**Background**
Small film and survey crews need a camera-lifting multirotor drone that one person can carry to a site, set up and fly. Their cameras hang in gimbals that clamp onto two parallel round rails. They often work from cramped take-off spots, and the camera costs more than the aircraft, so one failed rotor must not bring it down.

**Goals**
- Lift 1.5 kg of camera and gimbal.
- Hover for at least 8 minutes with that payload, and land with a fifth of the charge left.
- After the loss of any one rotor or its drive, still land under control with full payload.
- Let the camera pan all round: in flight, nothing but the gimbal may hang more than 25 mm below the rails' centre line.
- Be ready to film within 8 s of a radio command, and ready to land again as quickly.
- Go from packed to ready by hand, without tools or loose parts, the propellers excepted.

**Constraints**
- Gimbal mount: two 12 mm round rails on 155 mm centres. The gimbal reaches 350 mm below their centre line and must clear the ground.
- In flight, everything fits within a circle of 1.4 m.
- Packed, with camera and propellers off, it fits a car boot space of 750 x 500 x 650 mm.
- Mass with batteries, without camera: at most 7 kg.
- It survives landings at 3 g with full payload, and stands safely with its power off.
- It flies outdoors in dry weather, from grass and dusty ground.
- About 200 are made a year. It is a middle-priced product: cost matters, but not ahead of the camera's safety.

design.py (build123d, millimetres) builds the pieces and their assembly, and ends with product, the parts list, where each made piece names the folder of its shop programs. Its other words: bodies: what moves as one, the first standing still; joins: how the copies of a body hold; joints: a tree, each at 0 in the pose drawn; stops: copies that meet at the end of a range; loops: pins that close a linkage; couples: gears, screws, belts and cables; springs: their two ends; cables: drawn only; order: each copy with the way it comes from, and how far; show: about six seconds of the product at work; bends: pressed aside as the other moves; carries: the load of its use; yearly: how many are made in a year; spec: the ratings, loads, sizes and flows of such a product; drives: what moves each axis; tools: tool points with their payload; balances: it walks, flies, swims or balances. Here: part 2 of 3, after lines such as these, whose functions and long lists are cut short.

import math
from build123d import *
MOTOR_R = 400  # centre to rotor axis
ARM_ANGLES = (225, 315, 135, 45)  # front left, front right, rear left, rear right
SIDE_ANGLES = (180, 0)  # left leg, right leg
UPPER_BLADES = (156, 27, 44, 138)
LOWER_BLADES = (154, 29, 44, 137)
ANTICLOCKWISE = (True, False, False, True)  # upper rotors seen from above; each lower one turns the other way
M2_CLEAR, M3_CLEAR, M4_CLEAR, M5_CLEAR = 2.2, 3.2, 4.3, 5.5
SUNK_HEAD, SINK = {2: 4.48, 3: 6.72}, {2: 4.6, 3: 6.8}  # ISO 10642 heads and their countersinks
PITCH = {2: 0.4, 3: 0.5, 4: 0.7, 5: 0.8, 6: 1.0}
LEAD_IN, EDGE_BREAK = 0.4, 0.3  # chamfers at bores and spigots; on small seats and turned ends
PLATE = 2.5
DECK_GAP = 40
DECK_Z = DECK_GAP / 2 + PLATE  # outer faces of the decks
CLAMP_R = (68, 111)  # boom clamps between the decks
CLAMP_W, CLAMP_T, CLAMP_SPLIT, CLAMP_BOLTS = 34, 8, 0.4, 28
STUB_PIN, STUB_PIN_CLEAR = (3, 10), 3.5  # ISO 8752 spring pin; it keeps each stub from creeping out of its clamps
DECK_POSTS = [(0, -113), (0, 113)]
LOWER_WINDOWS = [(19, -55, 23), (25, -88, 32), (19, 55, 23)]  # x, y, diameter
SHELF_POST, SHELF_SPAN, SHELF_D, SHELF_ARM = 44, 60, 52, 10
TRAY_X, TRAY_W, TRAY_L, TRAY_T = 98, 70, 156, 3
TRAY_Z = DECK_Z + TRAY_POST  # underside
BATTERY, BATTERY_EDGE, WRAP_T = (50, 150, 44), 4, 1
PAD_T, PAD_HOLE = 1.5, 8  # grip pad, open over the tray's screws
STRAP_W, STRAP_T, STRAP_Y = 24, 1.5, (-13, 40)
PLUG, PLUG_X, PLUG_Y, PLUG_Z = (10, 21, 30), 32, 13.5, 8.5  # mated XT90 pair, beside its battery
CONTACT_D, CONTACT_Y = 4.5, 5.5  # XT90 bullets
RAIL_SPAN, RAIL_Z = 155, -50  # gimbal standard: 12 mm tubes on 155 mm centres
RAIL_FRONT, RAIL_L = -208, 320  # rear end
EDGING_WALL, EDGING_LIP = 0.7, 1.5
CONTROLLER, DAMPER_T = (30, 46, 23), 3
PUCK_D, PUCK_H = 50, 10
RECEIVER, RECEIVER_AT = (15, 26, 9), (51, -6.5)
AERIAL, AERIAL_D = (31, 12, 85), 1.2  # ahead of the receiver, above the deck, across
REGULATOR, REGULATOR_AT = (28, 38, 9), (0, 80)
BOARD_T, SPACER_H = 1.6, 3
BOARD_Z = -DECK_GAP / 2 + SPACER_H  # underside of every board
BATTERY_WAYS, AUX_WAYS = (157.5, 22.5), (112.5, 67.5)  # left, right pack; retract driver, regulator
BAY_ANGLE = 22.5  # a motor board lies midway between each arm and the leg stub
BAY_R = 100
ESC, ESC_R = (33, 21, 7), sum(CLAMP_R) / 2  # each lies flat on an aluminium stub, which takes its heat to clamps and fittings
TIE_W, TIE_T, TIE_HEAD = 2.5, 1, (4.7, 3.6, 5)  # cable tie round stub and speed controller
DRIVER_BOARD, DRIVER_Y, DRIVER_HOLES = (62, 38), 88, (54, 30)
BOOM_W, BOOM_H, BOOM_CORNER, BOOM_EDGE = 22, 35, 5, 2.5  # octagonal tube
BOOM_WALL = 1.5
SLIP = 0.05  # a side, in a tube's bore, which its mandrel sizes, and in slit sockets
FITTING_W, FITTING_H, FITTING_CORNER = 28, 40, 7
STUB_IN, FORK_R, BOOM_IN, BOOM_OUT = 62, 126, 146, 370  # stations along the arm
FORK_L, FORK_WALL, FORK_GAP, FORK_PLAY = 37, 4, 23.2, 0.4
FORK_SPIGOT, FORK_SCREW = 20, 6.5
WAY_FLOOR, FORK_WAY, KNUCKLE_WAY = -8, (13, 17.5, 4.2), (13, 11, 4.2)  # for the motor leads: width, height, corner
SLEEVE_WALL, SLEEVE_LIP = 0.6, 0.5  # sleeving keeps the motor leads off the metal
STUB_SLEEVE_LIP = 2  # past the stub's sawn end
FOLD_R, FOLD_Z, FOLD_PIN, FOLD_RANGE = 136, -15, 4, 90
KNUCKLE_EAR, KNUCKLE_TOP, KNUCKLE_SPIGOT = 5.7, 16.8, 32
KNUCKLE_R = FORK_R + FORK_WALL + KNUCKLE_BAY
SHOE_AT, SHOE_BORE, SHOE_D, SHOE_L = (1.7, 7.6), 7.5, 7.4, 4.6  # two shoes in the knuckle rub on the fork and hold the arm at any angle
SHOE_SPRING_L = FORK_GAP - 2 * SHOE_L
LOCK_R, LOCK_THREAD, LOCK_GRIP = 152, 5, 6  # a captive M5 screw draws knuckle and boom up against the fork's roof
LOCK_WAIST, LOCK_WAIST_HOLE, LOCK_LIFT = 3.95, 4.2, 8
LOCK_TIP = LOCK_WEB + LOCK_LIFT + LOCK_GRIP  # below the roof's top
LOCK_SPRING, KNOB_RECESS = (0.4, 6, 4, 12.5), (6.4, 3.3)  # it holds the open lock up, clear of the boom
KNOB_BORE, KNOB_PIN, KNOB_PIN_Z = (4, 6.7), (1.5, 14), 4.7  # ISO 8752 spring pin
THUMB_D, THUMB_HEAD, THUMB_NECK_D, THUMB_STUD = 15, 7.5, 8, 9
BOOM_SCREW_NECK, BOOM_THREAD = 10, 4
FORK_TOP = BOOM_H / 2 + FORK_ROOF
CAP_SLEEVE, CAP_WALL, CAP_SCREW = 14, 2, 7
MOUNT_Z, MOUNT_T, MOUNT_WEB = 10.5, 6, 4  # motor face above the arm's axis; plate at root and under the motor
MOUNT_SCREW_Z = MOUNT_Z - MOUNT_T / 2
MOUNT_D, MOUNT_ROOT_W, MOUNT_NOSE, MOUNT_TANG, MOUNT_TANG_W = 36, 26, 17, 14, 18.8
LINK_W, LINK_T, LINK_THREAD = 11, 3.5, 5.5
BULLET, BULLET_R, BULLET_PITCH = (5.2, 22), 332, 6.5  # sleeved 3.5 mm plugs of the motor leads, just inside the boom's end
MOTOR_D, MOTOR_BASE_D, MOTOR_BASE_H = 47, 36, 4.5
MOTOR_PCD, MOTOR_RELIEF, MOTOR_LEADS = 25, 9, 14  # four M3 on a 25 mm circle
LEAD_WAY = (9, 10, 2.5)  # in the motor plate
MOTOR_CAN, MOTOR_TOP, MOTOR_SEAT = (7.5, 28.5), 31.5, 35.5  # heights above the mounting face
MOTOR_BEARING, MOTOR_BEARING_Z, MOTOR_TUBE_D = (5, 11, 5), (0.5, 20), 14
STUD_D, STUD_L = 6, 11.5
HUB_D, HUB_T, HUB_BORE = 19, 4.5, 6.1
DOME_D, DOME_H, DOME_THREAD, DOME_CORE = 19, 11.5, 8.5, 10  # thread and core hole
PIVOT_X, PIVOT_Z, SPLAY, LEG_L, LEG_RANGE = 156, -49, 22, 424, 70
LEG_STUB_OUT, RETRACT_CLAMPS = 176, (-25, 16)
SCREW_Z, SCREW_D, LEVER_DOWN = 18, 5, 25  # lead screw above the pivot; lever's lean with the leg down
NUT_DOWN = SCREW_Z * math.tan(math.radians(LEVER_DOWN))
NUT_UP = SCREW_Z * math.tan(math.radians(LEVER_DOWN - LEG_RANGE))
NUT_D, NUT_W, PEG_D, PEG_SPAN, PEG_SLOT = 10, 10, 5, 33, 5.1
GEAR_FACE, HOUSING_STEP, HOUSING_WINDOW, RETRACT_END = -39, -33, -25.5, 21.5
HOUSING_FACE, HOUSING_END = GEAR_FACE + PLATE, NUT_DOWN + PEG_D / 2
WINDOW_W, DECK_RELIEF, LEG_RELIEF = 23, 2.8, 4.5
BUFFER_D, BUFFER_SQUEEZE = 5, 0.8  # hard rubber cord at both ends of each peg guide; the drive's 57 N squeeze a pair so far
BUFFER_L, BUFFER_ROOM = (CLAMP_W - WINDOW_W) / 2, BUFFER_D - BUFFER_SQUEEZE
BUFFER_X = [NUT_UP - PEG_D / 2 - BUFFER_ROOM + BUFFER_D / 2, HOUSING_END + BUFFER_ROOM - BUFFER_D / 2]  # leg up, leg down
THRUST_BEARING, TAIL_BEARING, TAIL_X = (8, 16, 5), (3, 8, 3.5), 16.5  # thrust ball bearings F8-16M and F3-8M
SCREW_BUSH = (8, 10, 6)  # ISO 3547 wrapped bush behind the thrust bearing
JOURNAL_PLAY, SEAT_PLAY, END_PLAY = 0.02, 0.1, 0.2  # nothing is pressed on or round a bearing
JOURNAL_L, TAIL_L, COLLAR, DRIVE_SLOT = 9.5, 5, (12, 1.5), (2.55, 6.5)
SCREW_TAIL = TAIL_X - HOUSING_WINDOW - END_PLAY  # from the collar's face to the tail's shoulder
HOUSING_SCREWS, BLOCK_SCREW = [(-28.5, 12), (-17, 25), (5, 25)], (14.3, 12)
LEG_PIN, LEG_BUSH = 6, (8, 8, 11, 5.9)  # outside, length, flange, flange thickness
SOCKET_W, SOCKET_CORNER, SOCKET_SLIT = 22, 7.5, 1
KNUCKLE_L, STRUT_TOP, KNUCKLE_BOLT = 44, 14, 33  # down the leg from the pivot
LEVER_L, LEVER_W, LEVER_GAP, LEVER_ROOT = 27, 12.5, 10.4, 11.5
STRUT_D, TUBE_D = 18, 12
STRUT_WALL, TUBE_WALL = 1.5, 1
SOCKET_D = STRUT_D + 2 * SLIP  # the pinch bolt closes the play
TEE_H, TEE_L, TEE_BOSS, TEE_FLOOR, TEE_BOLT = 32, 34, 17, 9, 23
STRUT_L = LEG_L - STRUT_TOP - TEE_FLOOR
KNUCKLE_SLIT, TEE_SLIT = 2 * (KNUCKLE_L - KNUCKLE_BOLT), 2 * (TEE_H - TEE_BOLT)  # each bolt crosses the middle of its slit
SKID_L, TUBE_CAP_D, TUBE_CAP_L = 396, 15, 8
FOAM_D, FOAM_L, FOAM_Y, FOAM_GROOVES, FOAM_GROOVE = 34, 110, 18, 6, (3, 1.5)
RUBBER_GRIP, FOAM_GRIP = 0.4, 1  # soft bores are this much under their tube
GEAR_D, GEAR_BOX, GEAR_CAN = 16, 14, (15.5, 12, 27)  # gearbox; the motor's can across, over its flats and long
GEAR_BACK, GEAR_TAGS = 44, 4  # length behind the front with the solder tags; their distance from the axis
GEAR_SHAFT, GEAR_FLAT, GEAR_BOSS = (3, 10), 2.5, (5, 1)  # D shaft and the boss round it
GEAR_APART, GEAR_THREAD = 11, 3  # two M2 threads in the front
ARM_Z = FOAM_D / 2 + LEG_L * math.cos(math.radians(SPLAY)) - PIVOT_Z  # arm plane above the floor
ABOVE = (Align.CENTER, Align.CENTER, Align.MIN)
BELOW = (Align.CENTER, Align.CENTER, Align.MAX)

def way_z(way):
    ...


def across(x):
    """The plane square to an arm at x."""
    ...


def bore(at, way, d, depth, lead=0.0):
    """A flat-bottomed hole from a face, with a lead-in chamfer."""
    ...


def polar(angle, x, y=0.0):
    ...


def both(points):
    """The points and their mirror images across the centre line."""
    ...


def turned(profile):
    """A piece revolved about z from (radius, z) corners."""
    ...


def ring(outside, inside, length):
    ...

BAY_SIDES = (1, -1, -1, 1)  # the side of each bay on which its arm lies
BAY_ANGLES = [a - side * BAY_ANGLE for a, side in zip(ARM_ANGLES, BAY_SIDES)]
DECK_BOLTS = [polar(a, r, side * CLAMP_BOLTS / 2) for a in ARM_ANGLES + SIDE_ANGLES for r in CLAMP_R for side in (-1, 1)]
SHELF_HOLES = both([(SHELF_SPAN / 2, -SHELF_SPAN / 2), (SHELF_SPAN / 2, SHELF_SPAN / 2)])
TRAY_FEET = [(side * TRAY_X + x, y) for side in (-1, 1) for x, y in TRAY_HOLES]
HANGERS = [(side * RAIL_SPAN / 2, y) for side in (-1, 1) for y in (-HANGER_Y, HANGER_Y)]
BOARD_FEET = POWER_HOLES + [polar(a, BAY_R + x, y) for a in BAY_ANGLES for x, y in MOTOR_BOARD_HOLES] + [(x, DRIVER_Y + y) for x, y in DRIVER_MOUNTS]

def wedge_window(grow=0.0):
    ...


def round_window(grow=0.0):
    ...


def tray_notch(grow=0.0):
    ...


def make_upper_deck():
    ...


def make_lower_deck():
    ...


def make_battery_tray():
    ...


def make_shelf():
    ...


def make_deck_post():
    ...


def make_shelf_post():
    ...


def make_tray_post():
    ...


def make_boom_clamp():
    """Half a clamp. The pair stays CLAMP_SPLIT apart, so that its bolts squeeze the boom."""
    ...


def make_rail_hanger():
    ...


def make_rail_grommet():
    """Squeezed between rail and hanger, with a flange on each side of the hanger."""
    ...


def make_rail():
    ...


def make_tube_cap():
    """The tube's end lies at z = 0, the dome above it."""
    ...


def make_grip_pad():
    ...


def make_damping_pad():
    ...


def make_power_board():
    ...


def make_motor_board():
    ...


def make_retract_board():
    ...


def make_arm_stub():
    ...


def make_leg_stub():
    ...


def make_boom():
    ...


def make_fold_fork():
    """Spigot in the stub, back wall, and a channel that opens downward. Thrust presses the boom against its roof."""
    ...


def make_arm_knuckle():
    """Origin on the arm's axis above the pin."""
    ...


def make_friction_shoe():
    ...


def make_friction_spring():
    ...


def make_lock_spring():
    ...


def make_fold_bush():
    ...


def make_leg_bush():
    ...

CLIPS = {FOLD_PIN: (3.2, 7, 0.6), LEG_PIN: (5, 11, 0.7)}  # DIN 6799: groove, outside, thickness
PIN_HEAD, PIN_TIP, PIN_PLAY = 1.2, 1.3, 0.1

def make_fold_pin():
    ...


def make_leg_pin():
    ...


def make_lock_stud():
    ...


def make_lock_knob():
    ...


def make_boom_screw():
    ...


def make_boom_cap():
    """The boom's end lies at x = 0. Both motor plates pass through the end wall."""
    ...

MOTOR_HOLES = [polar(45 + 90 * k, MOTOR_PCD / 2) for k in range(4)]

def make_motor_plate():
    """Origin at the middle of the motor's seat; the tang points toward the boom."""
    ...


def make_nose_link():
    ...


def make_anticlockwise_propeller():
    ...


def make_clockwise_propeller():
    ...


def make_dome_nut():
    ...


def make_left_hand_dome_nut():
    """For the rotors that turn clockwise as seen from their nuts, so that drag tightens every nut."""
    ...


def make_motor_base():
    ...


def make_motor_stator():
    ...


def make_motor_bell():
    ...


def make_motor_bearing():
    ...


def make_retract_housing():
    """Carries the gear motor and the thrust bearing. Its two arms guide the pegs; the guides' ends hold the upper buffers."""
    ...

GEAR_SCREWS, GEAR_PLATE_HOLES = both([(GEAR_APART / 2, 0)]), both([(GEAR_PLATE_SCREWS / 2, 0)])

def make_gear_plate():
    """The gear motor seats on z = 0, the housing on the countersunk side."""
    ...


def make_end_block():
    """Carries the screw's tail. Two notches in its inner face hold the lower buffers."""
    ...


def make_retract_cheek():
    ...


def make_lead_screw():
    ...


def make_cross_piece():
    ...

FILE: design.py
def make_leg_knuckle():
    """The leg runs down -z. A slit socket pinches the strut, and two forked levers take the pegs."""
    lever = Rot(0, SPLAY + LEVER_DOWN, 0)
    with BuildPart() as knuckle:
        with BuildSketch(Plane.XZ.offset(-SOCKET_W / 2)) as outline:
            Circle(SOCKET_W / 2)
            Rectangle(SOCKET_W, STRUT_TOP, align=(Align.CENTER, Align.MAX))
            with Locations(Rot(0, 0, -SPLAY - LEVER_DOWN)):
                RectangleRounded(LEVER_W, LEVER_L, 3, align=(Align.CENTER, Align.MIN))
            fillet([v for v in outline.vertices() if abs(Vector(v).length - SOCKET_W / 2) < 0.01 and v.Y > 1], 3.2)
            with Locations(Rot(0, 0, -SPLAY - LEVER_DOWN) * Pos(0, SCREW_Z - PEG_SLOT / 2 - 0.5)):
                SlotOverall(LEVER_L, PEG_SLOT, rotation=90, align=(Align.MIN, Align.CENTER), mode=Mode.SUBTRACT)
        extrude(amount=SOCKET_W)
        with BuildSketch(Plane.XY.offset(-STRUT_TOP)):
            RectangleRounded(SOCKET_W, SOCKET_W, SOCKET_CORNER)
        extrude(amount=STRUT_TOP - KNUCKLE_L)
        with Locations(lever * Pos(0, 0, LEVER_ROOT)):
            Box(2 * LEVER_L, LEVER_GAP, LEVER_L, align=ABOVE, mode=Mode.SUBTRACT)
        bore((0, 0, -KNUCKLE_L), (0, 0, 1), SOCKET_D, KNUCKLE_L - STRUT_TOP, LEAD_IN)
        with Locations((0, 0, -KNUCKLE_L)):
            Box(2 * SOCKET_W, SOCKET_SLIT, KNUCKLE_SLIT, align=ABOVE, mode=Mode.SUBTRACT)
        for side in (-1, 1):
            bore((0, side * SOCKET_W / 2, 0), (0, -side, 0), LEG_BUSH[0], SOCKET_W / 2, LEAD_IN)
        bore((0, -SOCKET_W / 2, -KNUCKLE_BOLT), (0, 1, 0), M3_CLEAR, SOCKET_W)
    return knuckle.part


def make_strut():
    """Stands on z = 0, the floor of the tee's socket."""
    with BuildPart() as strut:
        add(ring(STRUT_D, STRUT_D - 2 * STRUT_WALL, STRUT_L))
        bore((0, -STRUT_D / 2, TEE_BOLT - TEE_FLOOR), (0, 1, 0), M3_CLEAR, STRUT_D)
        bore((0, -STRUT_D / 2, LEG_L - KNUCKLE_BOLT - TEE_FLOOR), (0, 1, 0), M3_CLEAR, STRUT_D)
    return strut.part


def make_skid_tee():
    """The skid runs along y through the origin and is bonded in. A bolt across the slit pinches the strut."""
    with BuildPart() as tee:
        with BuildSketch(Plane.XZ.offset(-SOCKET_W / 2)):
            Circle(SOCKET_W / 2)
            split(bisect_by=Plane.XZ)
            Rectangle(SOCKET_W, TEE_FLOOR, align=(Align.CENTER, Align.MIN))
        extrude(amount=SOCKET_W)
        with BuildSketch(Plane.XZ.offset(-TEE_L / 2)):
            Circle(TEE_BOSS / 2)
        extrude(amount=TEE_L)
        with BuildSketch(Plane.XY.offset(TEE_FLOOR)):
            RectangleRounded(SOCKET_W, SOCKET_W, SOCKET_CORNER)
        extrude(amount=TEE_H - TEE_FLOOR)
        bore((0, 0, TEE_H), (0, 0, -1), SOCKET_D, TEE_H - TEE_FLOOR, LEAD_IN)
        for side in (-1, 1):
            bore((0, side * TEE_L / 2, 0), (0, -side, 0), TUBE_D + 2 * SLIP, TEE_L / 2, LEAD_IN)
        with Locations((0, 0, TEE_H)):
            Box(2 * SOCKET_W, SOCKET_SLIT, TEE_SLIT, align=BELOW, mode=Mode.SUBTRACT)
        bore((0, -SOCKET_W / 2, TEE_BOLT), (0, 1, 0), M3_CLEAR, SOCKET_W)
    return tee.part


def make_skid():
    return ring(TUBE_D, TUBE_D - 2 * TUBE_WALL, SKID_L)


FOAM_GROOVE_Z = [FOAM_L * (k + 1) / (FOAM_GROOVES + 1) for k in range(FOAM_GROOVES)]


def make_foam_sleeve():
    with BuildPart() as sleeve:
        with BuildSketch(Plane.XZ):
            with Locations((FOAM_D / 2, 0)):
                Rectangle((FOAM_D - TUBE_D + FOAM_GRIP) / 2, FOAM_L, align=(Align.MAX, Align.MIN))
            with Locations(*[(FOAM_D / 2, z) for z in FOAM_GROOVE_Z]):
                Rectangle(2 * FOAM_GROOVE[1], FOAM_GROOVE[0], mode=Mode.SUBTRACT)
        revolve(axis=Axis.Z)
    return sleeve.part


# ================================================================ bought parts
def make_gear_motor():
    """The gearbox's front lies on z = 0."""
    with BuildPart() as motor:
        Cylinder(GEAR_D / 2, GEAR_BOX, align=BELOW)
        Cylinder(GEAR_BOSS[0] / 2, GEAR_BOSS[1], align=ABOVE)
        with BuildSketch(Plane.XY.offset(-GEAR_BOX)):
            Circle(GEAR_CAN[0] / 2)
            Rectangle(GEAR_D, GEAR_CAN[1], mode=Mode.INTERSECT)
        extrude(amount=-GEAR_CAN[2])
        with Locations((-GEAR_TAGS, 0, -GEAR_BACK), (GEAR_TAGS, 0, -GEAR_BACK)):
            Box(0.4, 1.8, GEAR_BACK - GEAR_BOX - GEAR_CAN[2], align=ABOVE)
        bore((0, 0, GEAR_BOSS[1]), (0, 0, -1), GEAR_SHAFT[0] + 0.06, GEAR_BOSS[1] + GEAR_BOX / 2 + 0.1)
        for x, y in GEAR_SCREWS:
            bore((x, y, 0), (0, 0, -1), 2, GEAR_THREAD + 1)
    return motor.part


def make_gear_motor_shaft():
    d, length = GEAR_SHAFT
    with BuildPart() as shaft:
        with Locations((0, 0, length)):
            Cylinder(d / 2, length + GEAR_BOX / 2, align=BELOW)
        with Locations((0, GEAR_FLAT - d / 2, GEAR_BOSS[1] + 1)):
            Box(d, d, length, align=(Align.CENTER, Align.MIN, Align.MIN), mode=Mode.SUBTRACT)
    return shaft.part


def make_bearing_ring(size, outer):
    """A thrust ball bearing's housing washer, on z = 0, or above it the caged balls and the shaft washer."""
    inside, outside, height = size
    washer, bore_r, rim = 0.3 * height, inside / 2, outside / 2 - 0.1
    if outer:
        return ring(outside, inside + 0.2, washer)
    return turned([(bore_r + 0.2, washer), (rim - 0.2, washer), (rim - 0.2, height - washer), (rim, height - washer), (rim, height), (bore_r, height), (bore_r, height - washer), (bore_r + 0.2, height - washer)])


def make_screw_bush():
    inside, outside, length = SCREW_BUSH
    return ring(outside, inside + JOURNAL_PLAY, length)


def make_buffer():
    with BuildPart() as buffer:
        Cylinder(BUFFER_D / 2, BUFFER_L, align=ABOVE)
    return buffer.part


def case(size, corner, edge):
    with BuildPart() as box:
        with BuildSketch():
            RectangleRounded(*size[:2], corner)
        extrude(amount=size[2])
        fillet(box.edges().group_by(Axis.Z)[-1], edge)
    return box.part


def make_battery():
    """The stack of cells, inside its wrap."""
    with BuildPart() as cells:
        with Locations((0, 0, WRAP_T)):
            Box(*(size - 2 * WRAP_T for size in BATTERY), align=ABOVE)
        fillet(cells.edges(), BATTERY_EDGE - WRAP_T)
    return cells.part


def make_battery_wrap():
    cells = make_battery()
    with BuildPart() as pack:
        Box(*BATTERY, align=ABOVE)
        fillet(pack.edges(), BATTERY_EDGE)
        add(cells, mode=Mode.SUBTRACT)
        for side in (-1, 1):
            with BuildSketch(Plane.XZ.offset(side * BATTERY[1] / 2)):
                with Locations((0, BATTERY[2] / 2)):
                    RectangleRounded(BATTERY[0] - 11, BATTERY[2] - 10, 11)  # the shrink sleeve's open ends
            extrude(amount=-side * 2 * WRAP_T, mode=Mode.SUBTRACT)
    return pack.part


def make_strap():
    """Round the battery and the tray, whose underside lies at z = 0."""
    height = TRAY_T + PAD_T + BATTERY[2]
    with BuildPart() as strap:
        with BuildSketch(Plane.XZ.offset(-STRAP_W / 2)):
            with Locations((0, height / 2)):
                RectangleRounded(BATTERY[0] + 2 * STRAP_T, height + 2 * STRAP_T, 2.5)
                RectangleRounded(BATTERY[0], height, 1, mode=Mode.SUBTRACT)
            with Locations((-5, height + STRAP_T)):
                Rectangle(BATTERY[0] - 12, 2, align=(Align.CENTER, Align.MIN))  # the end that laps over
        extrude(amount=STRAP_W)
    return strap.part


def make_battery_plug():
    with BuildPart() as plug:
        with BuildSketch() as outline:
            Rectangle(*PLUG[:2])
            chamfer(outline.vertices().group_by(Axis.Y)[0], 2.5)  # keyed side
            with Locations((0, -CONTACT_Y), (0, CONTACT_Y)):
                Circle(CONTACT_D / 2, mode=Mode.SUBTRACT)
        extrude(amount=PLUG[2])
    return plug.part


def make_plug_contact():
    """Pin and socket, mated."""
    with BuildPart() as contact:
        Cylinder(CONTACT_D / 2, PLUG[2], align=ABOVE)
    return contact.part


def make_flight_controller():
    return case(CONTROLLER, 2, 1)


def make_satellite_puck():
    with BuildPart() as puck:
        Cylinder(PUCK_D / 2, PUCK_H, align=ABOVE)
        fillet(puck.edges().group_by(Axis.Z)[-1], 5)
    return puck.part


def make_receiver():
    """With its whip aerial, laid across the deck."""
    ahead, high, span = AERIAL
    body = case(RECEIVER, 1.5, 0.8)
    with BuildPart() as receiver:
        with BuildLine() as whip:
            FilletPolyline((0, 0, RECEIVER[2] / 2), (0, -ahead, high), (-span, -ahead, high), radius=12)
        with BuildSketch(Plane(whip.line @ 0, z_dir=whip.line % 0)):
            Circle(AERIAL_D / 2)
        sweep()
        add(body)
    return receiver.part


def make_regulator():
    return case(REGULATOR, 2, 1)


def make_speed_controller():
    with BuildPart() as esc:
        Box(*ESC, align=ABOVE)
        fillet(esc.edges().filter_by(Axis.X), 1.5)
    return esc.part


def make_button_screw(length):
    """ISO 7380 M3."""
    with BuildPart() as screw:
        with BuildSketch(Plane.XZ):
            with BuildLine():
                Polyline((1.2, 1.65), (0, 1.65), (0, -length), (1.15, -length), (1.5, 0.35 - length), (1.5, 0), (2.85, 0), (2.85, 0.25))
                RadiusArc((2.85, 0.25), (1.2, 1.65), -3)
            make_face()
        revolve(axis=Axis.Z)
        with BuildSketch(Plane.XY.offset(0.5)):
            RegularPolygon(1, 6, major_radius=False)
        extrude(amount=2, mode=Mode.SUBTRACT)
    return screw.part


def make_countersunk_screw(d, length):
    """ISO 10642."""
    r, head = d / 2, SUNK_HEAD[d] / 2
    with BuildPart() as screw:
        add(turned([(0, 0), (0, -length), (0.8 * r, -length), (r, 0.2 * r - length), (r, r - head), (head, 0)]))
        with BuildSketch():
            RegularPolygon(d / 3, 6, major_radius=False)
        extrude(amount=-0.4 * d, mode=Mode.SUBTRACT)
    return screw.part


def make_cap_screw(length):
    """ISO 4762 M3."""
    d, head, key = 3, 5.5, 2.5
    with BuildPart() as screw:
        add(turned([(0, d), (0, -length), (0.38 * d, -length), (d / 2, 0.12 * d - length), (d / 2, 0), (head / 2, 0), (head / 2, 0.9 * d), (head / 2 - 0.08 * d, d)]))
        with BuildSketch(Plane.XY.offset(0.45 * d)):
            RegularPolygon(key / 2, 6, major_radius=False)
        extrude(amount=d, mode=Mode.SUBTRACT)
    return screw.part


def make_lock_nut():
    """ISO 10511 M3."""
    with BuildPart() as nut:
        with BuildSketch():
            RegularPolygon(2.75, 6, major_radius=False)
        extrude(amount=2.4)
        Cylinder(2.5, 4, align=ABOVE)
        Hole(1.5)
    return nut.part


def make_e_clip(pin):
    groove, outside, thick = CLIPS[pin]
    with BuildPart() as clip:
        with BuildSketch():
            Circle(outside / 2)
            Circle(groove / 2, mode=Mode.SUBTRACT)
            Rectangle(outside, 0.85 * groove, align=(Align.MIN, Align.CENTER), mode=Mode.SUBTRACT)
        extrude(amount=thick)
    return clip.part


def make_sleeve(width, height, corner, length):
    """It lines a way from z = 0 on, and stands out at both ends."""
    with BuildPart() as sleeve:
        with BuildSketch(Plane.XY.offset(-SLEEVE_LIP)):
            RectangleRounded(width, height, corner)
            RectangleRounded(width - 2 * SLEEVE_WALL, height - 2 * SLEEVE_WALL, corner - SLEEVE_WALL, mode=Mode.SUBTRACT)
        extrude(amount=length + 2 * SLEEVE_LIP)
    return sleeve.part


def make_edging(window, thick=PLATE):
    """A channel strip round a window in a plate that lies on z = 0."""
    with BuildPart() as strip:
        extrude(Pos(0, 0, -EDGING_WALL) * window(EDGING_LIP), thick + 2 * EDGING_WALL)
        extrude(window(2 * EDGING_LIP), thick, mode=Mode.SUBTRACT)
        extrude(window(), thick)
        extrude(window(-EDGING_WALL), 2 * thick, both=True, mode=Mode.SUBTRACT)
    return strip.part


def make_tray_edging():
    closed = make_edging(tray_notch, TRAY_T)
    with BuildPart() as strip:
        add(closed)
        split(bisect_by=across(TRAY_W / 2), keep=Keep.BOTTOM)
    return strip.part


def make_cable_tie(both_sides):
    """Round a stub and the speed controller on its +y side, or those on both sides."""
    top, over = (BOOM_W / 2 - BOOM_CORNER, BOOM_H / 2), (BOOM_W / 2 + ESC[2], ESC[1] / 2)
    far = over if both_sides else (BOOM_W / 2, BOOM_H / 2 - BOOM_CORNER)
    half = [over, top, (-top[0], top[1]), (-far[0], far[1])]
    with BuildSketch() as held:
        Polygon(*half, *[(y, -z) for y, z in half[::-1]], align=None)
    with BuildPart() as tie:
        with BuildSketch(across(-TIE_W / 2)):
            offset(held.sketch, TIE_T)
            add(held.sketch, mode=Mode.SUBTRACT)
        extrude(amount=TIE_W)
        with Locations((0, over[0], 0)):
            Box(*TIE_HEAD, align=(Align.CENTER, Align.MIN, Align.CENTER))
    return tie.part


def make_bullet_plug():
    """Pin and socket, mated, in their shrink sleeves."""
    with BuildPart() as plug:
        Cylinder(BULLET[0] / 2, BULLET[1], align=ABOVE)
        chamfer(plug.edges().filter_by(GeomType.CIRCLE), 1.2)
    return plug.part


def make_spring_pin(d, length):
    """ISO 8752, as it sits in its hole."""
    with BuildPart() as pin:
        Cylinder(d / 2, length, align=ABOVE)
        chamfer(pin.edges().filter_by(GeomType.CIRCLE), 0.2 * d, 0.1 * d)
        Hole(0.3 * d)
        Box(d, 0.12 * d, length, align=(Align.MIN, Align.CENTER, Align.MIN), mode=Mode.SUBTRACT)
    return pin.part


def make_spacer():
    return ring(6, M3_CLEAR, SPACER_H)


# ================================================================ places
CRAFT = Pos(0, 0, ARM_Z)
FLIP = Rot(180, 0, 0)
TO_X, TO_Y = Rot(0, 90, 0), Rot(-90, 0, 0)  # turn a piece's z onto +x, +y
ALONG_ARM = TO_X * Rot(0, 0, 90)  # a piece's z outward, its y up
UP_DOWN = (Location(), FLIP)
SIDEWAYS = (TO_Y, FLIP * TO_Y)
ARMS = [CRAFT * Rot(0, 0, a) for a in ARM_ANGLES]
BAYS = [CRAFT * Rot(0, 0, a) * Pos(BAY_R, 0, BOARD_Z) for a in BAY_ANGLES]
HOSTS = [CRAFT * Rot(0, 0, a + side * BAY_ANGLE) for a, near in zip(BAY_ANGLES, BAY_SIDES) for side in (near, -near)]  # each bay's arm stub, then its leg stub
HOST_SIDES = [-side for near in BAY_SIDES for side in (near, -near)]  # the side of each that faces the bay
ESCS = [host * Pos(ESC_R, 0, 0) * Rot(-90 * side, 0, 0) * Pos(0, 0, BOOM_W / 2) for host, side in zip(HOSTS, HOST_SIDES)]
LOCKS = [arm * Pos(LOCK_R, 0, FORK_TOP) for arm in ARMS]
SHOES = [arm * Pos(FOLD_R + SHOE_AT[0], 0, SHOE_AT[1]) for arm in ARMS]
SIDES = [CRAFT * Rot(0, 0, a) for a in SIDE_ANGLES]
RETRACTS = [side * Pos(PIVOT_X, 0, PIVOT_Z) for side in SIDES]
SCREW_AXES = [retract * Pos(0, 0, SCREW_Z) * ALONG_ARM for retract in RETRACTS]
LEGS = [retract * Rot(0, -SPLAY, 0) for retract in RETRACTS]
FEET = [leg * Pos(0, 0, -LEG_L) for leg in LEGS]
PINCHES = [leg * Pos(0, 0, -KNUCKLE_BOLT) for leg in LEGS] + [foot * Pos(0, 0, TEE_BOLT) for foot in FEET]
MOTORS = [arm * way * Pos(MOTOR_R, 0, MOUNT_Z) for arm in ARMS for way in UP_DOWN]  # upper, lower for each arm
HUB_Z = MOUNT_Z + MOTOR_SEAT + HUB_T / 2
PROPELLERS = [(CRAFT * Pos(*polar(a, MOTOR_R), z) * Rot(0, 0, blade), hand)
              for a, upper, lower, anti in zip(ARM_ANGLES, UPPER_BLADES, LOWER_BLADES, ANTICLOCKWISE) for z, blade, hand in ((HUB_Z, upper, anti), (-HUB_Z, lower, not anti))]
BELLS = [place * UP_DOWN[m % 2] * Pos(0, 0, MOUNT_Z - HUB_Z) for m, (place, _) in enumerate(PROPELLERS)]
LEFT_HAND = [not anti for anti in ANTICLOCKWISE for _ in UP_DOWN]  # the rotor turns clockwise as seen from its nut
CLAMPS = [frame * Pos(r, 0, 0) for frame in ARMS + SIDES for r in CLAMP_R] + [side * Pos(PIVOT_X + x, 0, 0) for side in SIDES for x in RETRACT_CLAMPS]
TRAYS = [CRAFT * Pos(side * TRAY_X, 0, TRAY_Z) for side in (-1, 1)]
PACKS = [tray * Pos(0, 0, TRAY_T + PAD_T) for tray in TRAYS]
RAILS = [CRAFT * Pos(side * RAIL_SPAN / 2, RAIL_FRONT, RAIL_Z) * TO_Y for side in (-1, 1)]
SHELF_Z = DECK_Z + SHELF_POST

if __name__ == "__main__":
    button_6, button_8, button_10, button_12 = (make_button_screw(length) for length in (6, 8, 10, 12))
    bolt_28, bolt_45, bolt_50 = (make_cap_screw(length) for length in (28, 45, 50))
    lock_nut, motor_plate, nose_link, tube_cap, motor_bell = make_lock_nut(), make_motor_plate(), make_nose_link(), make_tube_cap(), make_motor_bell()

    def copies(piece, places):
        return [place * piece for place in places]

    def on_deck(points, z, way=Location()):
        return [CRAFT * Pos(x, y, z) * way for x, y in points]

    def handed(places, left):
        return [place for place, hand in zip(places, LEFT_HAND) if hand == left]

    nut_seats = [motor * Pos(0, 0, MOTOR_SEAT + HUB_T) for motor in MOTORS]
    thrust_seats = [axis * Pos(0, 0, HOUSING_WINDOW - THRUST_BEARING[2]) for axis in SCREW_AXES]
    tail_seats = [axis * Pos(0, 0, TAIL_X + TAIL_BEARING[2]) * FLIP for axis in SCREW_AXES]

    assembly = Compound(children=[
        CRAFT * Pos(0, 0, -DECK_Z) * make_lower_deck(),  # Lower deck-1
        CRAFT * Pos(0, 0, DECK_GAP / 2) * make_upper_deck(),  # Upper deck-1
        *copies(make_boom_clamp(), [clamp * way for clamp in CLAMPS for way in UP_DOWN]),  # Boom clamp
        *copies(make_edging(wedge_window), [CRAFT * Rot(0, 0, a) * Pos(0, 0, DECK_GAP / 2) for a in BATTERY_WAYS + AUX_WAYS]),  # Upper edging
        *copies(make_edging(round_window), on_deck(both([LOWER_WINDOWS[2][:2]]), -DECK_Z)),  # Lower edging
        *copies(make_spring_pin(*STUB_PIN), [frame * Pos(CLAMP_R[0], 0, -DECK_GAP / 2) for frame in ARMS + SIDES]),  # Stub pin
        *copies(bolt_50, on_deck(DECK_BOLTS, DECK_Z)),  # Deck bolt
        *copies(lock_nut, on_deck(DECK_BOLTS, -DECK_Z, FLIP)),  # Deck nut
        *copies(make_deck_post(), on_deck(DECK_POSTS, -DECK_GAP / 2)),  # Deck post
        *copies(button_8, on_deck(DECK_POSTS, -DECK_Z, FLIP) + on_deck(DECK_POSTS, DECK_Z)),  # Deck post screw
        *copies(make_shelf_post(), on_deck(SHELF_HOLES, DECK_Z)),  # Shelf post
        CRAFT * Pos(0, 0, SHELF_Z) * make_shelf(),  # Shelf-1
        *copies(button_8, on_deck(SHELF_HOLES, DECK_GAP / 2, FLIP) + on_deck(SHELF_HOLES, SHELF_Z + PLATE)),  # Shelf screw
        *copies(make_tray_post(), on_deck(TRAY_FEET, DECK_Z)),  # Tray post
        *copies(make_battery_tray(), TRAYS),  # Battery tray
        *copies(make_tray_edging(), TRAYS),  # Tray edging
        *copies(button_8, on_deck(TRAY_FEET, DECK_GAP / 2, FLIP)),  # Tray post screw
        *copies(make_countersunk_screw(3, 8), on_deck(TRAY_FEET, TRAY_Z + TRAY_T - (SINK[3] - SUNK_HEAD[3]) / 2)),  # Tray screw
        *copies(make_grip_pad(), [tray * Pos(0, 0, TRAY_T) for tray in TRAYS]),  # Grip pad
        *copies(make_battery(), PACKS),  # Battery
        *copies(make_battery_wrap(), PACKS),  # Battery wrap
        *copies(make_strap(), [tray * Pos(0, y, 0) for tray in TRAYS for y in STRAP_Y]),  # Battery strap
        *copies(make_battery_plug(), [tray * Pos(PLUG_X, PLUG_Y, PLUG_Z) for tray in TRAYS]),  # Battery plug
        *copies(make_plug_contact(), [tray * Pos(PLUG_X, PLUG_Y + side * CONTACT_Y, PLUG_Z) for tray in TRAYS for side in (-1, 1)]),  # Plug contact
        CRAFT * Pos(0, 0, DECK_Z) * make_damping_pad(),  # Damping pad-1
        CRAFT * Pos(0, 0, DECK_Z + DAMPER_T) * make_flight_controller(),  # Flight controller-1
        CRAFT * Pos(0, 0, SHELF_Z + PLATE) * make_satellite_puck(),  # Satellite puck-1
        CRAFT * Pos(*RECEIVER_AT, DECK_Z) * make_receiver(),  # Receiver-1
        CRAFT * Pos(*REGULATOR_AT, DECK_Z) * make_regulator(),  # Regulator-1
        CRAFT * Pos(0, 0, BOARD_Z) * make_power_board(),  # Power board-1
        *copies(make_motor_board(), BAYS),  # Motor board
        CRAFT * Pos(0, DRIVER_Y, BOARD_Z) * make_retract_board(),  # Retract board-1
        *copies(make_spacer(), on_deck(BOARD_FEET, -DECK_GAP / 2)),  # Board spacer
        *copies(button_12, on_deck(BOARD_FEET, BOARD_Z + BOARD_T)),  # Board screw
        *copies(lock_nut, on_deck(BOARD_FEET, -DECK_Z, FLIP)),  # Board nut
        *copies(make_speed_controller(), ESCS),  # Speed controller
        *copies(make_cable_tie(False), [arm * Pos(ESC_R, 0, 0) * UP_DOWN[side < 0] for arm, side in zip(ARMS, HOST_SIDES[::2])]),  # Cable tie
        *copies(make_cable_tie(True), [side * Pos(ESC_R, 0, 0) for side in SIDES]),  # Leg stub tie
        *copies(make_rail_hanger(), on_deck(HANGERS, RAIL_Z)),  # Rail hanger
        *copies(button_8, on_deck(HANGERS, -DECK_GAP / 2)),  # Hanger screw
        *copies(make_rail_grommet(), on_deck(HANGERS, RAIL_Z, TO_Y)),  # Rail grommet
        *copies(make_rail(), RAILS),  # Rail
        *copies(tube_cap, [rail * end for rail in RAILS for end in (FLIP, Pos(0, 0, RAIL_L))]),  # Rail cap
        *copies(make_arm_stub(), [arm * Pos(STUB_IN, 0, 0) for arm in ARMS]),  # Arm stub
        *copies(make_fold_fork(), [arm * Pos(FORK_R, 0, 0) for arm in ARMS]),  # Fold fork
        *copies(button_6, [arm * way * Pos(FORK_R - FORK_SCREW, 0, BOOM_H / 2) for arm in ARMS for way in UP_DOWN]),  # Fork screw
        *copies(make_sleeve(*FORK_WAY, FORK_R + FORK_WALL - STUB_IN + STUB_SLEEVE_LIP), [arm * Pos(STUB_IN - STUB_SLEEVE_LIP, 0, way_z(FORK_WAY)) * ALONG_ARM for arm in ARMS]),  # Fork sleeve
        *copies(make_arm_knuckle(), [arm * Pos(FOLD_R, 0, 0) for arm in ARMS]),  # Arm knuckle
        *copies(make_sleeve(*KNUCKLE_WAY, BOOM_IN + KNUCKLE_SPIGOT - KNUCKLE_R), [arm * Pos(KNUCKLE_R, 0, way_z(KNUCKLE_WAY)) * ALONG_ARM for arm in ARMS]),  # Knuckle sleeve
        *copies(make_friction_spring(), [shoe * TO_Y * Pos(0, 0, -SHOE_SPRING_L / 2) for shoe in SHOES]),  # Friction spring
        *copies(make_friction_shoe(), [shoe * way * Pos(0, 0, SHOE_SPRING_L / 2) for shoe in SHOES for way in SIDEWAYS]),  # Friction shoe
        *copies(make_fold_bush(), [arm * Pos(FOLD_R, 0, FOLD_Z) * way * Pos(0, 0, BOOM_W / 2) for arm in ARMS for way in SIDEWAYS]),  # Fold bush
        *copies(make_fold_pin(), [arm * Pos(FOLD_R, FITTING_W / 2, FOLD_Z) * TO_Y for arm in ARMS]),  # Fold pin
        *copies(make_e_clip(FOLD_PIN), [arm * Pos(FOLD_R, -FITTING_W / 2 - PIN_PLAY, FOLD_Z) * FLIP * TO_Y * Rot(0, 0, 90) for arm in ARMS]),  # Fold clip
        *copies(make_boom(), [arm * Pos(BOOM_IN, 0, 0) for arm in ARMS]),  # Boom
        *copies(make_lock_stud(), LOCKS),  # Lock stud
        *copies(make_lock_spring(), LOCKS),  # Lock spring
        *copies(make_lock_knob(), LOCKS),  # Lock knob
        *copies(make_spring_pin(*KNOB_PIN), [lock * Pos(-KNOB_PIN[1] / 2, 0, KNOB_PIN_Z) * ALONG_ARM for lock in LOCKS]),  # Knob pin
        *copies(make_boom_screw(), [arm * FLIP * Pos(LOCK_R, 0, BOOM_H / 2) for arm in ARMS]),  # Boom screw
        *copies(make_boom_cap(), [arm * Pos(BOOM_OUT, 0, 0) for arm in ARMS]),  # Boom cap
        *copies(make_bullet_plug(), [arm * Pos(BULLET_R, phase * BULLET_PITCH, up * BULLET_PITCH / 2) * TO_X for arm in ARMS for up in (1, -1) for phase in (-1, 0, 1)]),  # Motor plug

        *copies(button_10, [arm * Pos(BOOM_OUT - CAP_SCREW, 0, z) * way * Pos(0, 0, FITTING_W / 2) for arm in ARMS for way in SIDEWAYS for z in (MOUNT_SCREW_Z, -MOUNT_SCREW_Z)]),  # Cap screw
        *copies(motor_plate, MOTORS[:4]),  # Front motor plate
        *copies(motor_plate, MOTORS[4:]),  # Rear motor plate
        *copies(make_sleeve(*LEAD_WAY, MOUNT_WEB - SLEEVE_LIP), [motor * Pos(-MOTOR_LEADS, 0, -SLEEVE_LIP) * FLIP for motor in MOTORS]),  # Lead sleeve
        *copies(nose_link, [arm * Pos(MOTOR_R + MOUNT_NOSE, 0, 0) for arm in ARMS[:2]]),  # Front nose link
        *copies(nose_link, [arm * Pos(MOTOR_R + MOUNT_NOSE, 0, 0) for arm in ARMS[2:]]),  # Rear nose link
        *copies(button_8, [motor * Pos(MOUNT_NOSE + LINK_T, 0, -MOUNT_T / 2) * TO_X for motor in MOTORS]),  # Link screw
        *copies(make_motor_base(), MOTORS),  # Motor base
        *copies(make_motor_stator(), MOTORS),  # Motor stator
        *copies(make_motor_bearing(), [motor * Pos(0, 0, z) for motor in MOTORS for z in MOTOR_BEARING_Z]),  # Motor bearing
        *copies(motor_bell, handed(BELLS, False)),  # Motor bell
        *copies(motor_bell, handed(BELLS, True)),  # Left-hand motor bell
        *copies(button_8, [motor * Pos(x, y, -MOUNT_WEB) * FLIP for motor in MOTORS for x, y in MOTOR_HOLES]),  # Motor screw
        *copies(make_anticlockwise_propeller(), [place for place, hand in PROPELLERS if hand]),  # Anticlockwise propeller
        *copies(make_clockwise_propeller(), [place for place, hand in PROPELLERS if not hand]),  # Clockwise propeller
        *copies(make_dome_nut(), handed(nut_seats, False)),  # Dome nut
        *copies(make_left_hand_dome_nut(), handed(nut_seats, True)),  # Left-hand dome nut
        *copies(make_leg_stub(), [side * Pos(STUB_IN, 0, 0) for side in SIDES]),  # Leg stub
        *copies(bolt_45, [side * Pos(PIVOT_X + x, y * CLAMP_BOLTS / 2, DECK_GAP / 2) for side in SIDES for x in RETRACT_CLAMPS for y in (-1, 1)]),  # Retract bolt
        *copies(make_retract_housing(), RETRACTS),  # Retract housing
        *copies(make_end_block(), RETRACTS),  # End block
        *copies(make_retract_cheek(), [retract * Pos(0, y, 0) * Rot(90, 0, 0) for retract in RETRACTS for y in (CLAMP_W / 2 + PLATE, -CLAMP_W / 2)]),  # Retract cheek
        *copies(button_8, [retract * Pos(x, 0, z) * way * Pos(0, 0, CLAMP_W / 2 + PLATE) for retract in RETRACTS for way in SIDEWAYS for x, z in HOUSING_SCREWS + [BLOCK_SCREW]]),  # Cheek screw
        *copies(make_gear_motor(), [axis * Pos(0, 0, GEAR_FACE) for axis in SCREW_AXES]),  # Gear motor
        *copies(make_gear_motor_shaft(), [axis * Pos(0, 0, GEAR_FACE) for axis in SCREW_AXES]),  # Gear motor shaft
        *copies(make_gear_plate(), [axis * Pos(0, 0, GEAR_FACE) for axis in SCREW_AXES]),  # Gear plate
        *copies(make_countersunk_screw(2, 5), [axis * Pos(x, y, HOUSING_FACE - (SINK[2] - SUNK_HEAD[2]) / 2) for axis in SCREW_AXES for x, y in GEAR_SCREWS]),  # Gear motor screw
        *copies(button_8, [axis * Pos(x, y, GEAR_FACE) * FLIP for axis in SCREW_AXES for x, y in GEAR_PLATE_HOLES]),  # Gear plate screw
        *copies(make_screw_bush(), [axis * Pos(0, 0, HOUSING_FACE) for axis in SCREW_AXES]),  # Screw bush
        *copies(make_bearing_ring(THRUST_BEARING, True), thrust_seats),  # Thrust bearing outer
        *copies(make_bearing_ring(THRUST_BEARING, False), thrust_seats),  # Thrust bearing inner
        *copies(make_bearing_ring(TAIL_BEARING, True), tail_seats),  # Tail bearing outer
        *copies(make_bearing_ring(TAIL_BEARING, False), [seat * Pos(0, 0, END_PLAY) for seat in tail_seats]),  # Tail bearing inner
        *copies(make_buffer(), [retract * Pos(x, 0, SCREW_Z) * way * Pos(0, 0, WINDOW_W / 2) for retract in RETRACTS for x in BUFFER_X for way in SIDEWAYS]),  # Buffer
        *copies(make_lead_screw(), [axis * Pos(0, 0, HOUSING_WINDOW) for axis in SCREW_AXES]),  # Lead screw
        *copies(make_cross_piece(), [retract * Pos(NUT_DOWN, 0, SCREW_Z) * TO_Y for retract in RETRACTS]),  # Cross piece
        *copies(make_leg_knuckle(), LEGS),  # Leg knuckle
        *copies(make_leg_bush(), [leg * way * Pos(0, 0, SOCKET_W / 2) for leg in LEGS for way in SIDEWAYS]),  # Leg bush
        *copies(make_leg_pin(), [retract * TO_Y * Pos(0, 0, CLAMP_W / 2 + PLATE) for retract in RETRACTS]),  # Leg pin
        *copies(make_e_clip(LEG_PIN), [retract * FLIP * TO_Y * Pos(0, 0, CLAMP_W / 2 + PLATE + PIN_PLAY) * Rot(0, 0, 90) for retract in RETRACTS]),  # Leg clip
        *copies(make_strut(), [foot * Pos(0, 0, TEE_FLOOR) for foot in FEET]),  # Strut
        *copies(make_skid_tee(), FEET),  # Skid tee
        *copies(bolt_28, [pinch * TO_Y * Pos(0, 0, SOCKET_W / 2) for pinch in PINCHES]),  # Pinch bolt
        *copies(lock_nut, [pinch * FLIP * TO_Y * Pos(0, 0, SOCKET_W / 2) for pinch in PINCHES]),  # Pinch nut
        *copies(make_skid(), [foot * TO_Y * Pos(0, 0, -SKID_L / 2) for foot in FEET]),  # Skid
        *copies(make_foam_sleeve(), [foot * way * Pos(0, 0, FOAM_Y) for foot in FEET for way in SIDEWAYS]),  # Foam sleeve
        *copies(tube_cap, [foot * way * Pos(0, 0, SKID_L / 2) for foot in FEET for way in SIDEWAYS]),  # Skid cap
    ])

# ================================================================ the product
CARBON = "phenolic laminate"
LEG_TUBE = "carbon-epoxy"  # most of its fibres lengthwise
ALLOY, HARD_ALLOY, EXTRUDED = "aluminium 6061-T6", "aluminium 7075-T6", "aluminium 6063-T6"
PIN_STEEL, STAINLESS, BRONZE, ACETAL, RUBBER = "alloy steel 42CrMo4", "stainless steel 303", "bronze C63000", "acetal (POM)", "rubber EPDM"
SPRING_STEEL, SPRING_STAINLESS = "spring steel", "stainless steel 304"
BLACK, RED, SILVER = "#38383a plastic", "#b8142e anodised aluminium", "aluminium"
MOTOR = "brushless outrunner motor 4114, 350 KV, 25.2 V, 22 A, M6 stud with two drive pins, sold in pairs with right-hand and left-hand thread"
PROPELLER = "carbon propeller 15.5 x 5.3 inch, balanced, bore 6, 12 mm hole pattern"
PACK = "lithium polymer battery pack 6S, 22.2 V, 5 Ah, 30 C"
CONNECTOR = "XT90-S anti-spark connector, plug and socket, 90 A"
GEAR_MOTOR = "spur gear motor 16 mm GM16-050, 12 V, 400 rpm, 0.025 N m"
THRUST, TAIL_THRUST = "thrust ball bearing F8-16M, 8 x 16 x 5, 4.9 kN static", "thrust ball bearing F3-8M, 3 x 8 x 3.5, 0.9 kN static"


def made(folder, material, finish, *threads, **more):
    return {"folder": folder, "material": material, "finish": finish, **({"threads": list(threads)} if threads else {}), **more}


def unit(name, material, finish, grams, *threads):
    return {"bought": name, "material": material, "finish": finish, "grams": grams, **({"threads": list(threads)} if threads else {})}


def stainless(name):
    return {"bought": name, "finish": "stainless steel"}


def thread(d, start, end, male=False):
    return {"male": male, "d": d, "pitch": PITCH[d], "from": list(start), "to": list(end)}


PIECES = {
    "Lower deck": made("lower_deck", CARBON, BLACK),
    "Upper deck": made("upper_deck", CARBON, BLACK),
    "Battery tray": made("battery_tray", CARBON, BLACK),
    "Shelf": made("shelf", CARBON, BLACK),
    "Boom clamp": made("boom_clamp", ALLOY, SILVER),
    "Deck post": made("deck_post", ALLOY, RED),
    "Shelf post": made("shelf_post", ALLOY, RED),
    "Tray post": made("tray_post", ALLOY, RED),
    "Grip pad": made("grip_pad", RUBBER, "black rubber"),
    "Damping pad": made("damping_pad", "foam", "dark grey plastic"),
    "Power board": made("power_board", "FR4", "black plastic"),
    "Motor board": made("motor_board", "FR4", "black plastic"),
    "Retract board": made("retract_board", "FR4", "green plastic"),
    "Rail hanger": made("rail_hanger", ALLOY, SILVER),
    "Rail grommet": made("rail_grommet", RUBBER, "black rubber"),
    "Rail": made("rail", CARBON, BLACK),
    "Rail cap": made("tube_cap", RUBBER, "black rubber"),
    "Skid cap": made("tube_cap", RUBBER, "black rubber"),
    "Arm stub": made("arm_stub", EXTRUDED, "#38383a anodised aluminium"),
    "Leg stub": made("leg_stub", EXTRUDED, "#38383a anodised aluminium"),
    "Fold fork": made("fold_fork", ALLOY, SILVER),
    "Arm knuckle": made("arm_knuckle", ALLOY, SILVER, thread(BOOM_THREAD, (LOCK_R - FOLD_R, 0, BOOM_WALL - BOOM_H / 2), (LOCK_R - FOLD_R, 0, WAY_FLOOR)),
                        thread(LOCK_THREAD, (LOCK_R - FOLD_R, 0, BOOM_H / 2 - BOOM_WALL), (LOCK_R - FOLD_R, 0, WAY_FLOOR + KNUCKLE_WAY[1]))),
    "Friction shoe": made("friction_shoe", ACETAL, "white plastic"),
    "Friction spring": made("friction_spring", SPRING_STEEL, "blackened steel"),
    "Fold bush": made("fold_bush", ACETAL, "white plastic"),
    "Fold pin": made("fold_pin", PIN_STEEL, "zinc steel"),
    "Boom": made("boom", CARBON, BLACK),
    "Lock stud": made("lock_stud", PIN_STEEL, "zinc steel", thread(LOCK_THREAD, (0, 0, LOCK_GRIP - LOCK_TIP), (0, 0, -LOCK_TIP), True)),
    "Lock spring": made("lock_spring", SPRING_STAINLESS, "stainless steel"),
    "Lock knob": made("lock_knob", HARD_ALLOY, RED),
    "Boom screw": made("boom_screw", HARD_ALLOY, RED, thread(BOOM_THREAD, (0, 0, -1.5), (0, 0, -THUMB_STUD), True)),
    "Boom cap": made("boom_cap", ALLOY, SILVER),
    "Front motor plate": made("motor_plate", ALLOY, RED),
    "Rear motor plate": made("motor_plate", ALLOY, SILVER),
    "Front nose link": made("nose_link", ALLOY, RED),
    "Rear nose link": made("nose_link", ALLOY, SILVER),
    "Dome nut": made("dome_nut", ALLOY, RED, thread(STUD_D, (0, 0, 0), (0, 0, DOME_THREAD))),
    "Left-hand dome nut": made("left_hand_dome_nut", ALLOY, RED, thread(STUD_D, (0, 0, 0), (0, 0, DOME_THREAD))),
    "Retract housing": made("retract_housing", ALLOY, SILVER),
    "Gear plate": made("gear_plate", CARBON, BLACK),
    "End block": made("end_block", ALLOY, SILVER),
    "Retract cheek": made("retract_cheek", CARBON, BLACK),
    "Lead screw": made("lead_screw", STAINLESS, "stainless steel", thread(SCREW_D, (0, 0, COLLAR[1] + 1.6), (0, 0, SCREW_TAIL - 2.5), True)),
    "Cross piece": made("cross_piece", BRONZE, "brass", thread(SCREW_D, (-NUT_D / 2, 0, 0), (NUT_D / 2, 0, 0))),
    "Leg knuckle": made("leg_knuckle", ALLOY, SILVER),
    "Leg bush": made("leg_bush", ACETAL, "white plastic"),
    "Leg pin": made("leg_pin", PIN_STEEL, "zinc steel"),
    "Strut": made("strut", LEG_TUBE, BLACK),
    "Skid tee": made("skid_tee", ALLOY, SILVER),
    "Skid": made("skid", LEG_TUBE, BLACK),
    "Foam sleeve": made("foam_sleeve", "foam", "black rubber", inside="#f0e020 plastic"),
    "Motor base": unit(MOTOR, "aluminium 7075", SILVER, 14, *(thread(3, (x, y, 0), (x, y, MOTOR_BASE_H)) for x, y in MOTOR_HOLES)),
    "Motor stator": unit(MOTOR, "copper on silicon steel", "copper", 78),
    "Motor bearing": unit(MOTOR, "steel", "steel", 2),
    **{bell: unit(MOTOR, "aluminium and steel", "#262628 paint", 54, thread(STUD_D, (0, 0, MOTOR_SEAT + 3), (0, 0, MOTOR_SEAT + STUD_L), True)) for bell in ("Motor bell", "Left-hand motor bell")},
    "Anticlockwise propeller": unit(PROPELLER + ", anticlockwise", "carbon-epoxy", BLACK, 27),
    "Clockwise propeller": unit(PROPELLER + ", clockwise", "carbon-epoxy", BLACK, 27),
    "Gear motor": unit(GEAR_MOTOR, "steel", "zinc steel", 28, *(thread(2, (x, y, 0), (x, y, -GEAR_THREAD)) for x, y in GEAR_SCREWS)),
    "Gear motor shaft": unit(GEAR_MOTOR, "steel", "steel", 0.9),
    "Battery": unit(PACK, "lithium polymer", "white plastic", 750),
    "Battery wrap": unit(PACK, "PVC", "#707074 plastic", 30),
    "Battery strap": unit("hook-and-loop strap 24 x 250", "fabric", "black rubber", 5),
    "Battery plug": unit(CONNECTOR, "PA6", "#c8a028 plastic", 7),
    "Plug contact": unit(CONNECTOR, "brass", "brass", 4),
    "Speed controller": unit("brushless speed controller 40 A, 2 to 6 cells, heat spreader, XT30 plug", "FR4", "black plastic", 30),
    "Flight controller": unit("multirotor flight controller 5 V 1.5 W, with gyros, accelerometers and barometer", "ABS", "#d8d8dc plastic", 30),
    "Satellite puck": unit("GPS receiver and compass 5 V 0.3 W", "ABS", "white plastic", 27),
    "Receiver": unit("radio receiver 2.4 GHz, 5 V 0.3 W", "ABS", "black plastic", 7),
    "Regulator": unit("power unit 7 to 26 V in, 5 V 3 A out, with battery monitor", "ABS", "dark grey plastic", 28),
    "Fork sleeve": unit("silicone sleeving, bore 16, 71 long", "silicone", "black rubber", 2.6),
    "Knuckle sleeve": unit("braided polyester sleeving, bore 12, 46 long", "fabric", "black plastic", 0.5),
    "Lead sleeve": unit("silicone sleeving, bore 9.5, 4.5 long", "silicone", "black rubber", 0.1),
    "Upper edging": unit("grommet strip for 2.5 mm plate, 77 long", "rubber EPDM", "black rubber", 0.4),
    "Tray edging": unit("grommet strip for 3 mm plate, 40 long", "rubber EPDM", "black rubber", 0.2),
    "Buffer": unit("rubber cord 5 mm, 90 Shore A, 5.5 long", "rubber NBR", "black rubber", 0.13),
    "Lower edging": unit("grommet strip for 2.5 mm plate, 72 long", "rubber EPDM", "black rubber", 0.4),
    "Motor plug": unit("bullet connector 3.5 mm, pin and socket, sleeved, 40 A", "brass", "black rubber", 1.2),
    **{tie: {**unit("cable tie 2.5 x 160, nylon, 80 N", "pa66", "black plastic", 0.45), "flexible": True} for tie in ("Cable tie", "Leg stub tie")},
    "Board spacer": unit("round spacer M3 x 3, bore 3.2, outside 6, nylon", "PA6", "black plastic", 0.1),
    "Thrust bearing outer": unit(THRUST, "bearing steel 100Cr6", "steel", 1.4), "Thrust bearing inner": unit(THRUST, "bearing steel 100Cr6", "steel", 2.5),
    "Tail bearing outer": unit(TAIL_THRUST, "bearing steel 100Cr6", "steel", 0.3), "Tail bearing inner": unit(TAIL_THRUST, "bearing steel 100Cr6", "steel", 0.6),
    "Screw bush": unit("wrapped composite bush 8 x 10 x 6", "steel, bronze and PTFE", "steel", 1.2),
    "Knob pin": {**unit("slotted spring pin ISO 8752 1.5 x 14, heavy duty, 1.58 kN", "spring steel", "oiled spring steel", 0.115), "flexible": True},
    "Stub pin": {**unit("slotted spring pin ISO 8752 3 x 10, heavy duty, 6.32 kN", "spring steel", "oiled spring steel", 0.326), "flexible": True},
    "Fold clip": {"bought": "DIN6799 3.2"}, "Leg clip": {"bought": "DIN6799 5"},
    "Deck bolt": stainless("ISO4762 M3x50"), "Retract bolt": stainless("ISO4762 M3x45"), "Pinch bolt": stainless("ISO4762 M3x28"),
    "Gear motor screw": stainless("ISO10642 M2x5"), "Tray screw": stainless("ISO10642 M3x8"),
    "Fork screw": stainless("ISO7380 M3x6"), "Cap screw": stainless("ISO7380 M3x10"), "Board screw": stainless("ISO7380 M3x12"),
    **{name + " screw": stainless("ISO7380 M3x8") for name in ("Deck post", "Shelf", "Tray post", "Hanger", "Link", "Motor", "Cheek", "Gear plate")},
    **{name + " nut": stainless("ISO10511 M3") for name in ("Deck", "Board", "Pinch")},
}


def named(piece, *numbers):
    return [f"{piece}-{n}" for n in numbers]


def share(piece, k, count=1):
    """The k-th lot of count copies, from 0."""
    return named(piece, *range(k * count + 1, (k + 1) * count + 1))


def at(place, *point):
    return [round(v, 3) for v in (place * Pos(*point)).position]


def toward(place, *way):
    return [round(v, 5) for v in (place * Pos(*way)).position - place.position]


ARM_NAMES, SIDE_NAMES = ("front left", "front right", "rear left", "rear right"), ("left", "right")
ROTORS = [f"{arm} {level} rotor" for arm in ARM_NAMES for level in ("upper", "lower")]
HANDS = [hand for _, hand in PROPELLERS]
PROPELLER_COPIES = [f"{'Anticlockwise' if hand else 'Clockwise'} propeller-{HANDS[:m + 1].count(hand)}" for m, hand in enumerate(HANDS)]
BELL_COPIES, NUT_COPIES = ([f"{'Left-hand ' + piece.lower() if left else piece}-{LEFT_HAND[:m + 1].count(left)}" for m, left in enumerate(LEFT_HAND)] for piece in ("Motor bell", "Dome nut"))
PLATE_COPIES = share("Front motor plate", 0, 4) + share("Rear motor plate", 0, 4)
HOST_COPIES, TIE_COPIES = ([copy for k in range(4) for copy in share(on_arm, k) + share(on_leg, k % 2)] for on_arm, on_leg in (("Arm stub", "Leg stub"), ("Cable tie", "Leg stub tie")))
LINK_COPIES = share("Front nose link", 0, 2) + share("Rear nose link", 0, 2)
LOCK_TURNS = round(360 * LOCK_LIFT / PITCH[LOCK_THREAD])


def stowed(m):
    """How far a rotor is turned on to lay its blades 35 degrees to the arm, clear of leg and floor when it folds. For transport the propellers come off."""
    blade = (UPPER_BLADES, LOWER_BLADES)[m % 2][m // 2]
    return (ARM_ANGLES[m // 2] + 35 - blade) * (1 if HANDS[m] else -1) % 180


def motor_fixed(m):
    return share("Motor base", m) + share("Motor stator", m) + share("Motor bearing", m, 2)


BODIES, JOINTS, DRIVES, STOPS, LOOPS, COUPLES, SPRINGS, BENDS = {"frame": ["Lower deck-1"]}, [], [], [], [], [], [], []
for k, (name, arm) in enumerate(zip(ARM_NAMES, ARMS)):
    lots = (("Arm knuckle", 1), ("Knuckle sleeve", 1), ("Lead sleeve", 2), ("Fold bush", 2), ("Friction spring", 1), ("Friction shoe", 2),
            ("Boom", 1), ("Boom screw", 1), ("Boom cap", 1), ("Motor plug", 6), ("Cap screw", 4), ("Link screw", 2), ("Motor screw", 8))
    BODIES[f"{name} arm"] = [c for piece, count in lots for c in share(piece, k, count)] + PLATE_COPIES[2 * k:2 * k + 2] + [LINK_COPIES[k]] + motor_fixed(2 * k) + motor_fixed(2 * k + 1)
    BODIES[f"{name} lock"] = share("Lock stud", k) + share("Lock knob", k) + share("Knob pin", k)
    JOINTS += [
        {"name": f"{name} lock", "type": "turn-slide", "on": "frame", "moves": f"{name} lock", "at": at(arm, LOCK_R, 0, FORK_TOP), "axis": [0, 0, 1],
         "range": {"slide": [0, LOCK_LIFT], "turn": [0, LOCK_TURNS]}, "holds_by": share("Lock knob", k) + share("Fold fork", k)},
        {"name": f"{name} fold", "type": "hinge", "on": "frame", "moves": f"{name} arm", "at": at(arm, FOLD_R, 0, FOLD_Z), "axis": toward(arm, 0, 1, 0), "range": [0, FOLD_RANGE],
         "after": {f"{name} lock.turn": LOCK_TURNS, **{ROTORS[m]: stowed(m) for m in (2 * k, 2 * k + 1)}}, "holds_by": share("Friction shoe", 2 * k) + share("Fold fork", k)}]
    STOPS += [{"joint": f"{name} fold", "at": 0, "between": share("Boom", k) + share("Fold fork", k)},
              {"joint": f"{name} fold", "at": FOLD_RANGE, "between": share("Arm knuckle", k) + share("Fold fork", k)},
              {"joint": f"{name} lock.slide", "at": LOCK_LIFT, "between": share("Lock stud", k) + share("Fold fork", k)}]
    # The lock stays in the fork and screws into the knuckle: 0.4 N m on the knob clamps with 450 N. Its spring lifts it the last 2 mm
    COUPLES.append({"follows": f"{name} lock.slide", "drive": f"{name} lock.turn", "ratio": PITCH[LOCK_THREAD] / 360, "between": share("Lock stud", k) + share("Arm knuckle", k)})
    SPRINGS += [{"copy": f"Lock spring-{k + 1}", "from": ["frame", at(LOCKS[k], 0, 0, 0)], "to": [f"{name} lock", at(LOCKS[k], 0, 0, KNOB_RECESS[1])]},
                {"copy": f"Friction spring-{k + 1}", "from": [f"{name} arm", at(SHOES[k], 0, -SHOE_SPRING_L / 2, 0)], "to": [f"{name} arm", at(SHOES[k], 0, SHOE_SPRING_L / 2, 0)]}]
for m, (name, motor) in enumerate(zip(ROTORS, MOTORS)):
    BODIES[name] = [BELL_COPIES[m], PROPELLER_COPIES[m], NUT_COPIES[m]]
    JOINTS.append({"name": name, "type": "hinge", "on": f"{ARM_NAMES[m // 2]} arm", "moves": name, "at": at(motor, 0, 0, MOTOR_SEAT / 2), "axis": [0, 0, 1 if HANDS[m] else -1]})
    # 350 KV gives 0.027 N m an ampere: 15 A steady, 22 A at most. Full throttle on 25.2 V takes 20 A and 0.52 N m at 7,300 rpm,
    # and all eight lift 180 N; hover with payload takes 0.22 N m at 4,700 rpm
    DRIVES.append({"joint": name, "by": share("Motor stator", m) + [BELL_COPIES[m]], "rated": 0.35, "peak": 0.52, "speed": 42000, "brake": False})
for k, (name, retract) in enumerate(zip(SIDE_NAMES, RETRACTS)):
    lots = (("Leg knuckle", 1), ("Leg bush", 2), ("Strut", 1), ("Skid tee", 1), ("Skid", 1), ("Foam sleeve", 2), ("Skid cap", 2))
    BODIES[f"{name} leg"] = [c for piece, count in lots for c in share(piece, k, count)] + named("Pinch bolt", k + 1, k + 3) + named("Pinch nut", k + 1, k + 3)
    BODIES[f"{name} nut"] = share("Cross piece", k)
    BODIES[f"{name} screw"] = [f"{piece}-{k + 1}" for piece in ("Lead screw", "Gear motor shaft", "Thrust bearing inner", "Tail bearing inner")]
    peg, outward = at(retract, NUT_DOWN, 0, SCREW_Z), toward(retract, 1, 0, 0)
    JOINTS += [
        {"name": f"{name} leg", "type": "hinge", "on": "frame", "moves": f"{name} leg", "at": at(retract, 0, 0, 0), "axis": toward(retract, 0, -1, 0), "range": [0, LEG_RANGE], "lifted": True},
        {"name": f"{name} nut", "type": "slide", "on": "frame", "moves": f"{name} nut", "at": peg, "axis": outward, "range": [NUT_UP - NUT_DOWN, 0]},
        {"name": f"{name} screw", "type": "hinge", "on": "frame", "moves": f"{name} screw", "at": peg, "axis": outward}]
    LOOPS.append({"between": [f"{name} leg", f"{name} nut"], "type": "slot", "at": peg, "axis": toward(retract, 0, 1, 0), "along": toward(retract * Rot(0, LEVER_DOWN, 0), 0, 0, 1)})
    COUPLES.append({"follows": f"{name} screw", "drive": f"{name} nut", "ratio": -360 / PITCH[SCREW_D], "between": share("Lead screw", k) + share("Cross piece", k)})
    BENDS += [[buffer, f"Cross piece-{k + 1}"] for buffer in share("Buffer", k, 4)]
    # 0.025 N m on an oiled M5 screw gives 57 N at the pegs, 18 mm from the pivot or more, less a tenth for their friction; 33 turns take 5.4 s.
    # The pegs run into their buffers at that torque, 100 N with the motor's swing, and 0.026 N m frees them; the driver gives 0.05 to start.
    # The thread locks itself and is the down-lock: a 3 g landing puts 0.8 kN on it and on the thrust bearing, or 1.6 kN if one skid takes it all
    DRIVES.append({"joint": f"{name} leg", "by": share("Gear motor", k) + share("Gear motor shaft", k), "rated": 0.92, "peak": 1.85, "speed": 13, "brake": False})
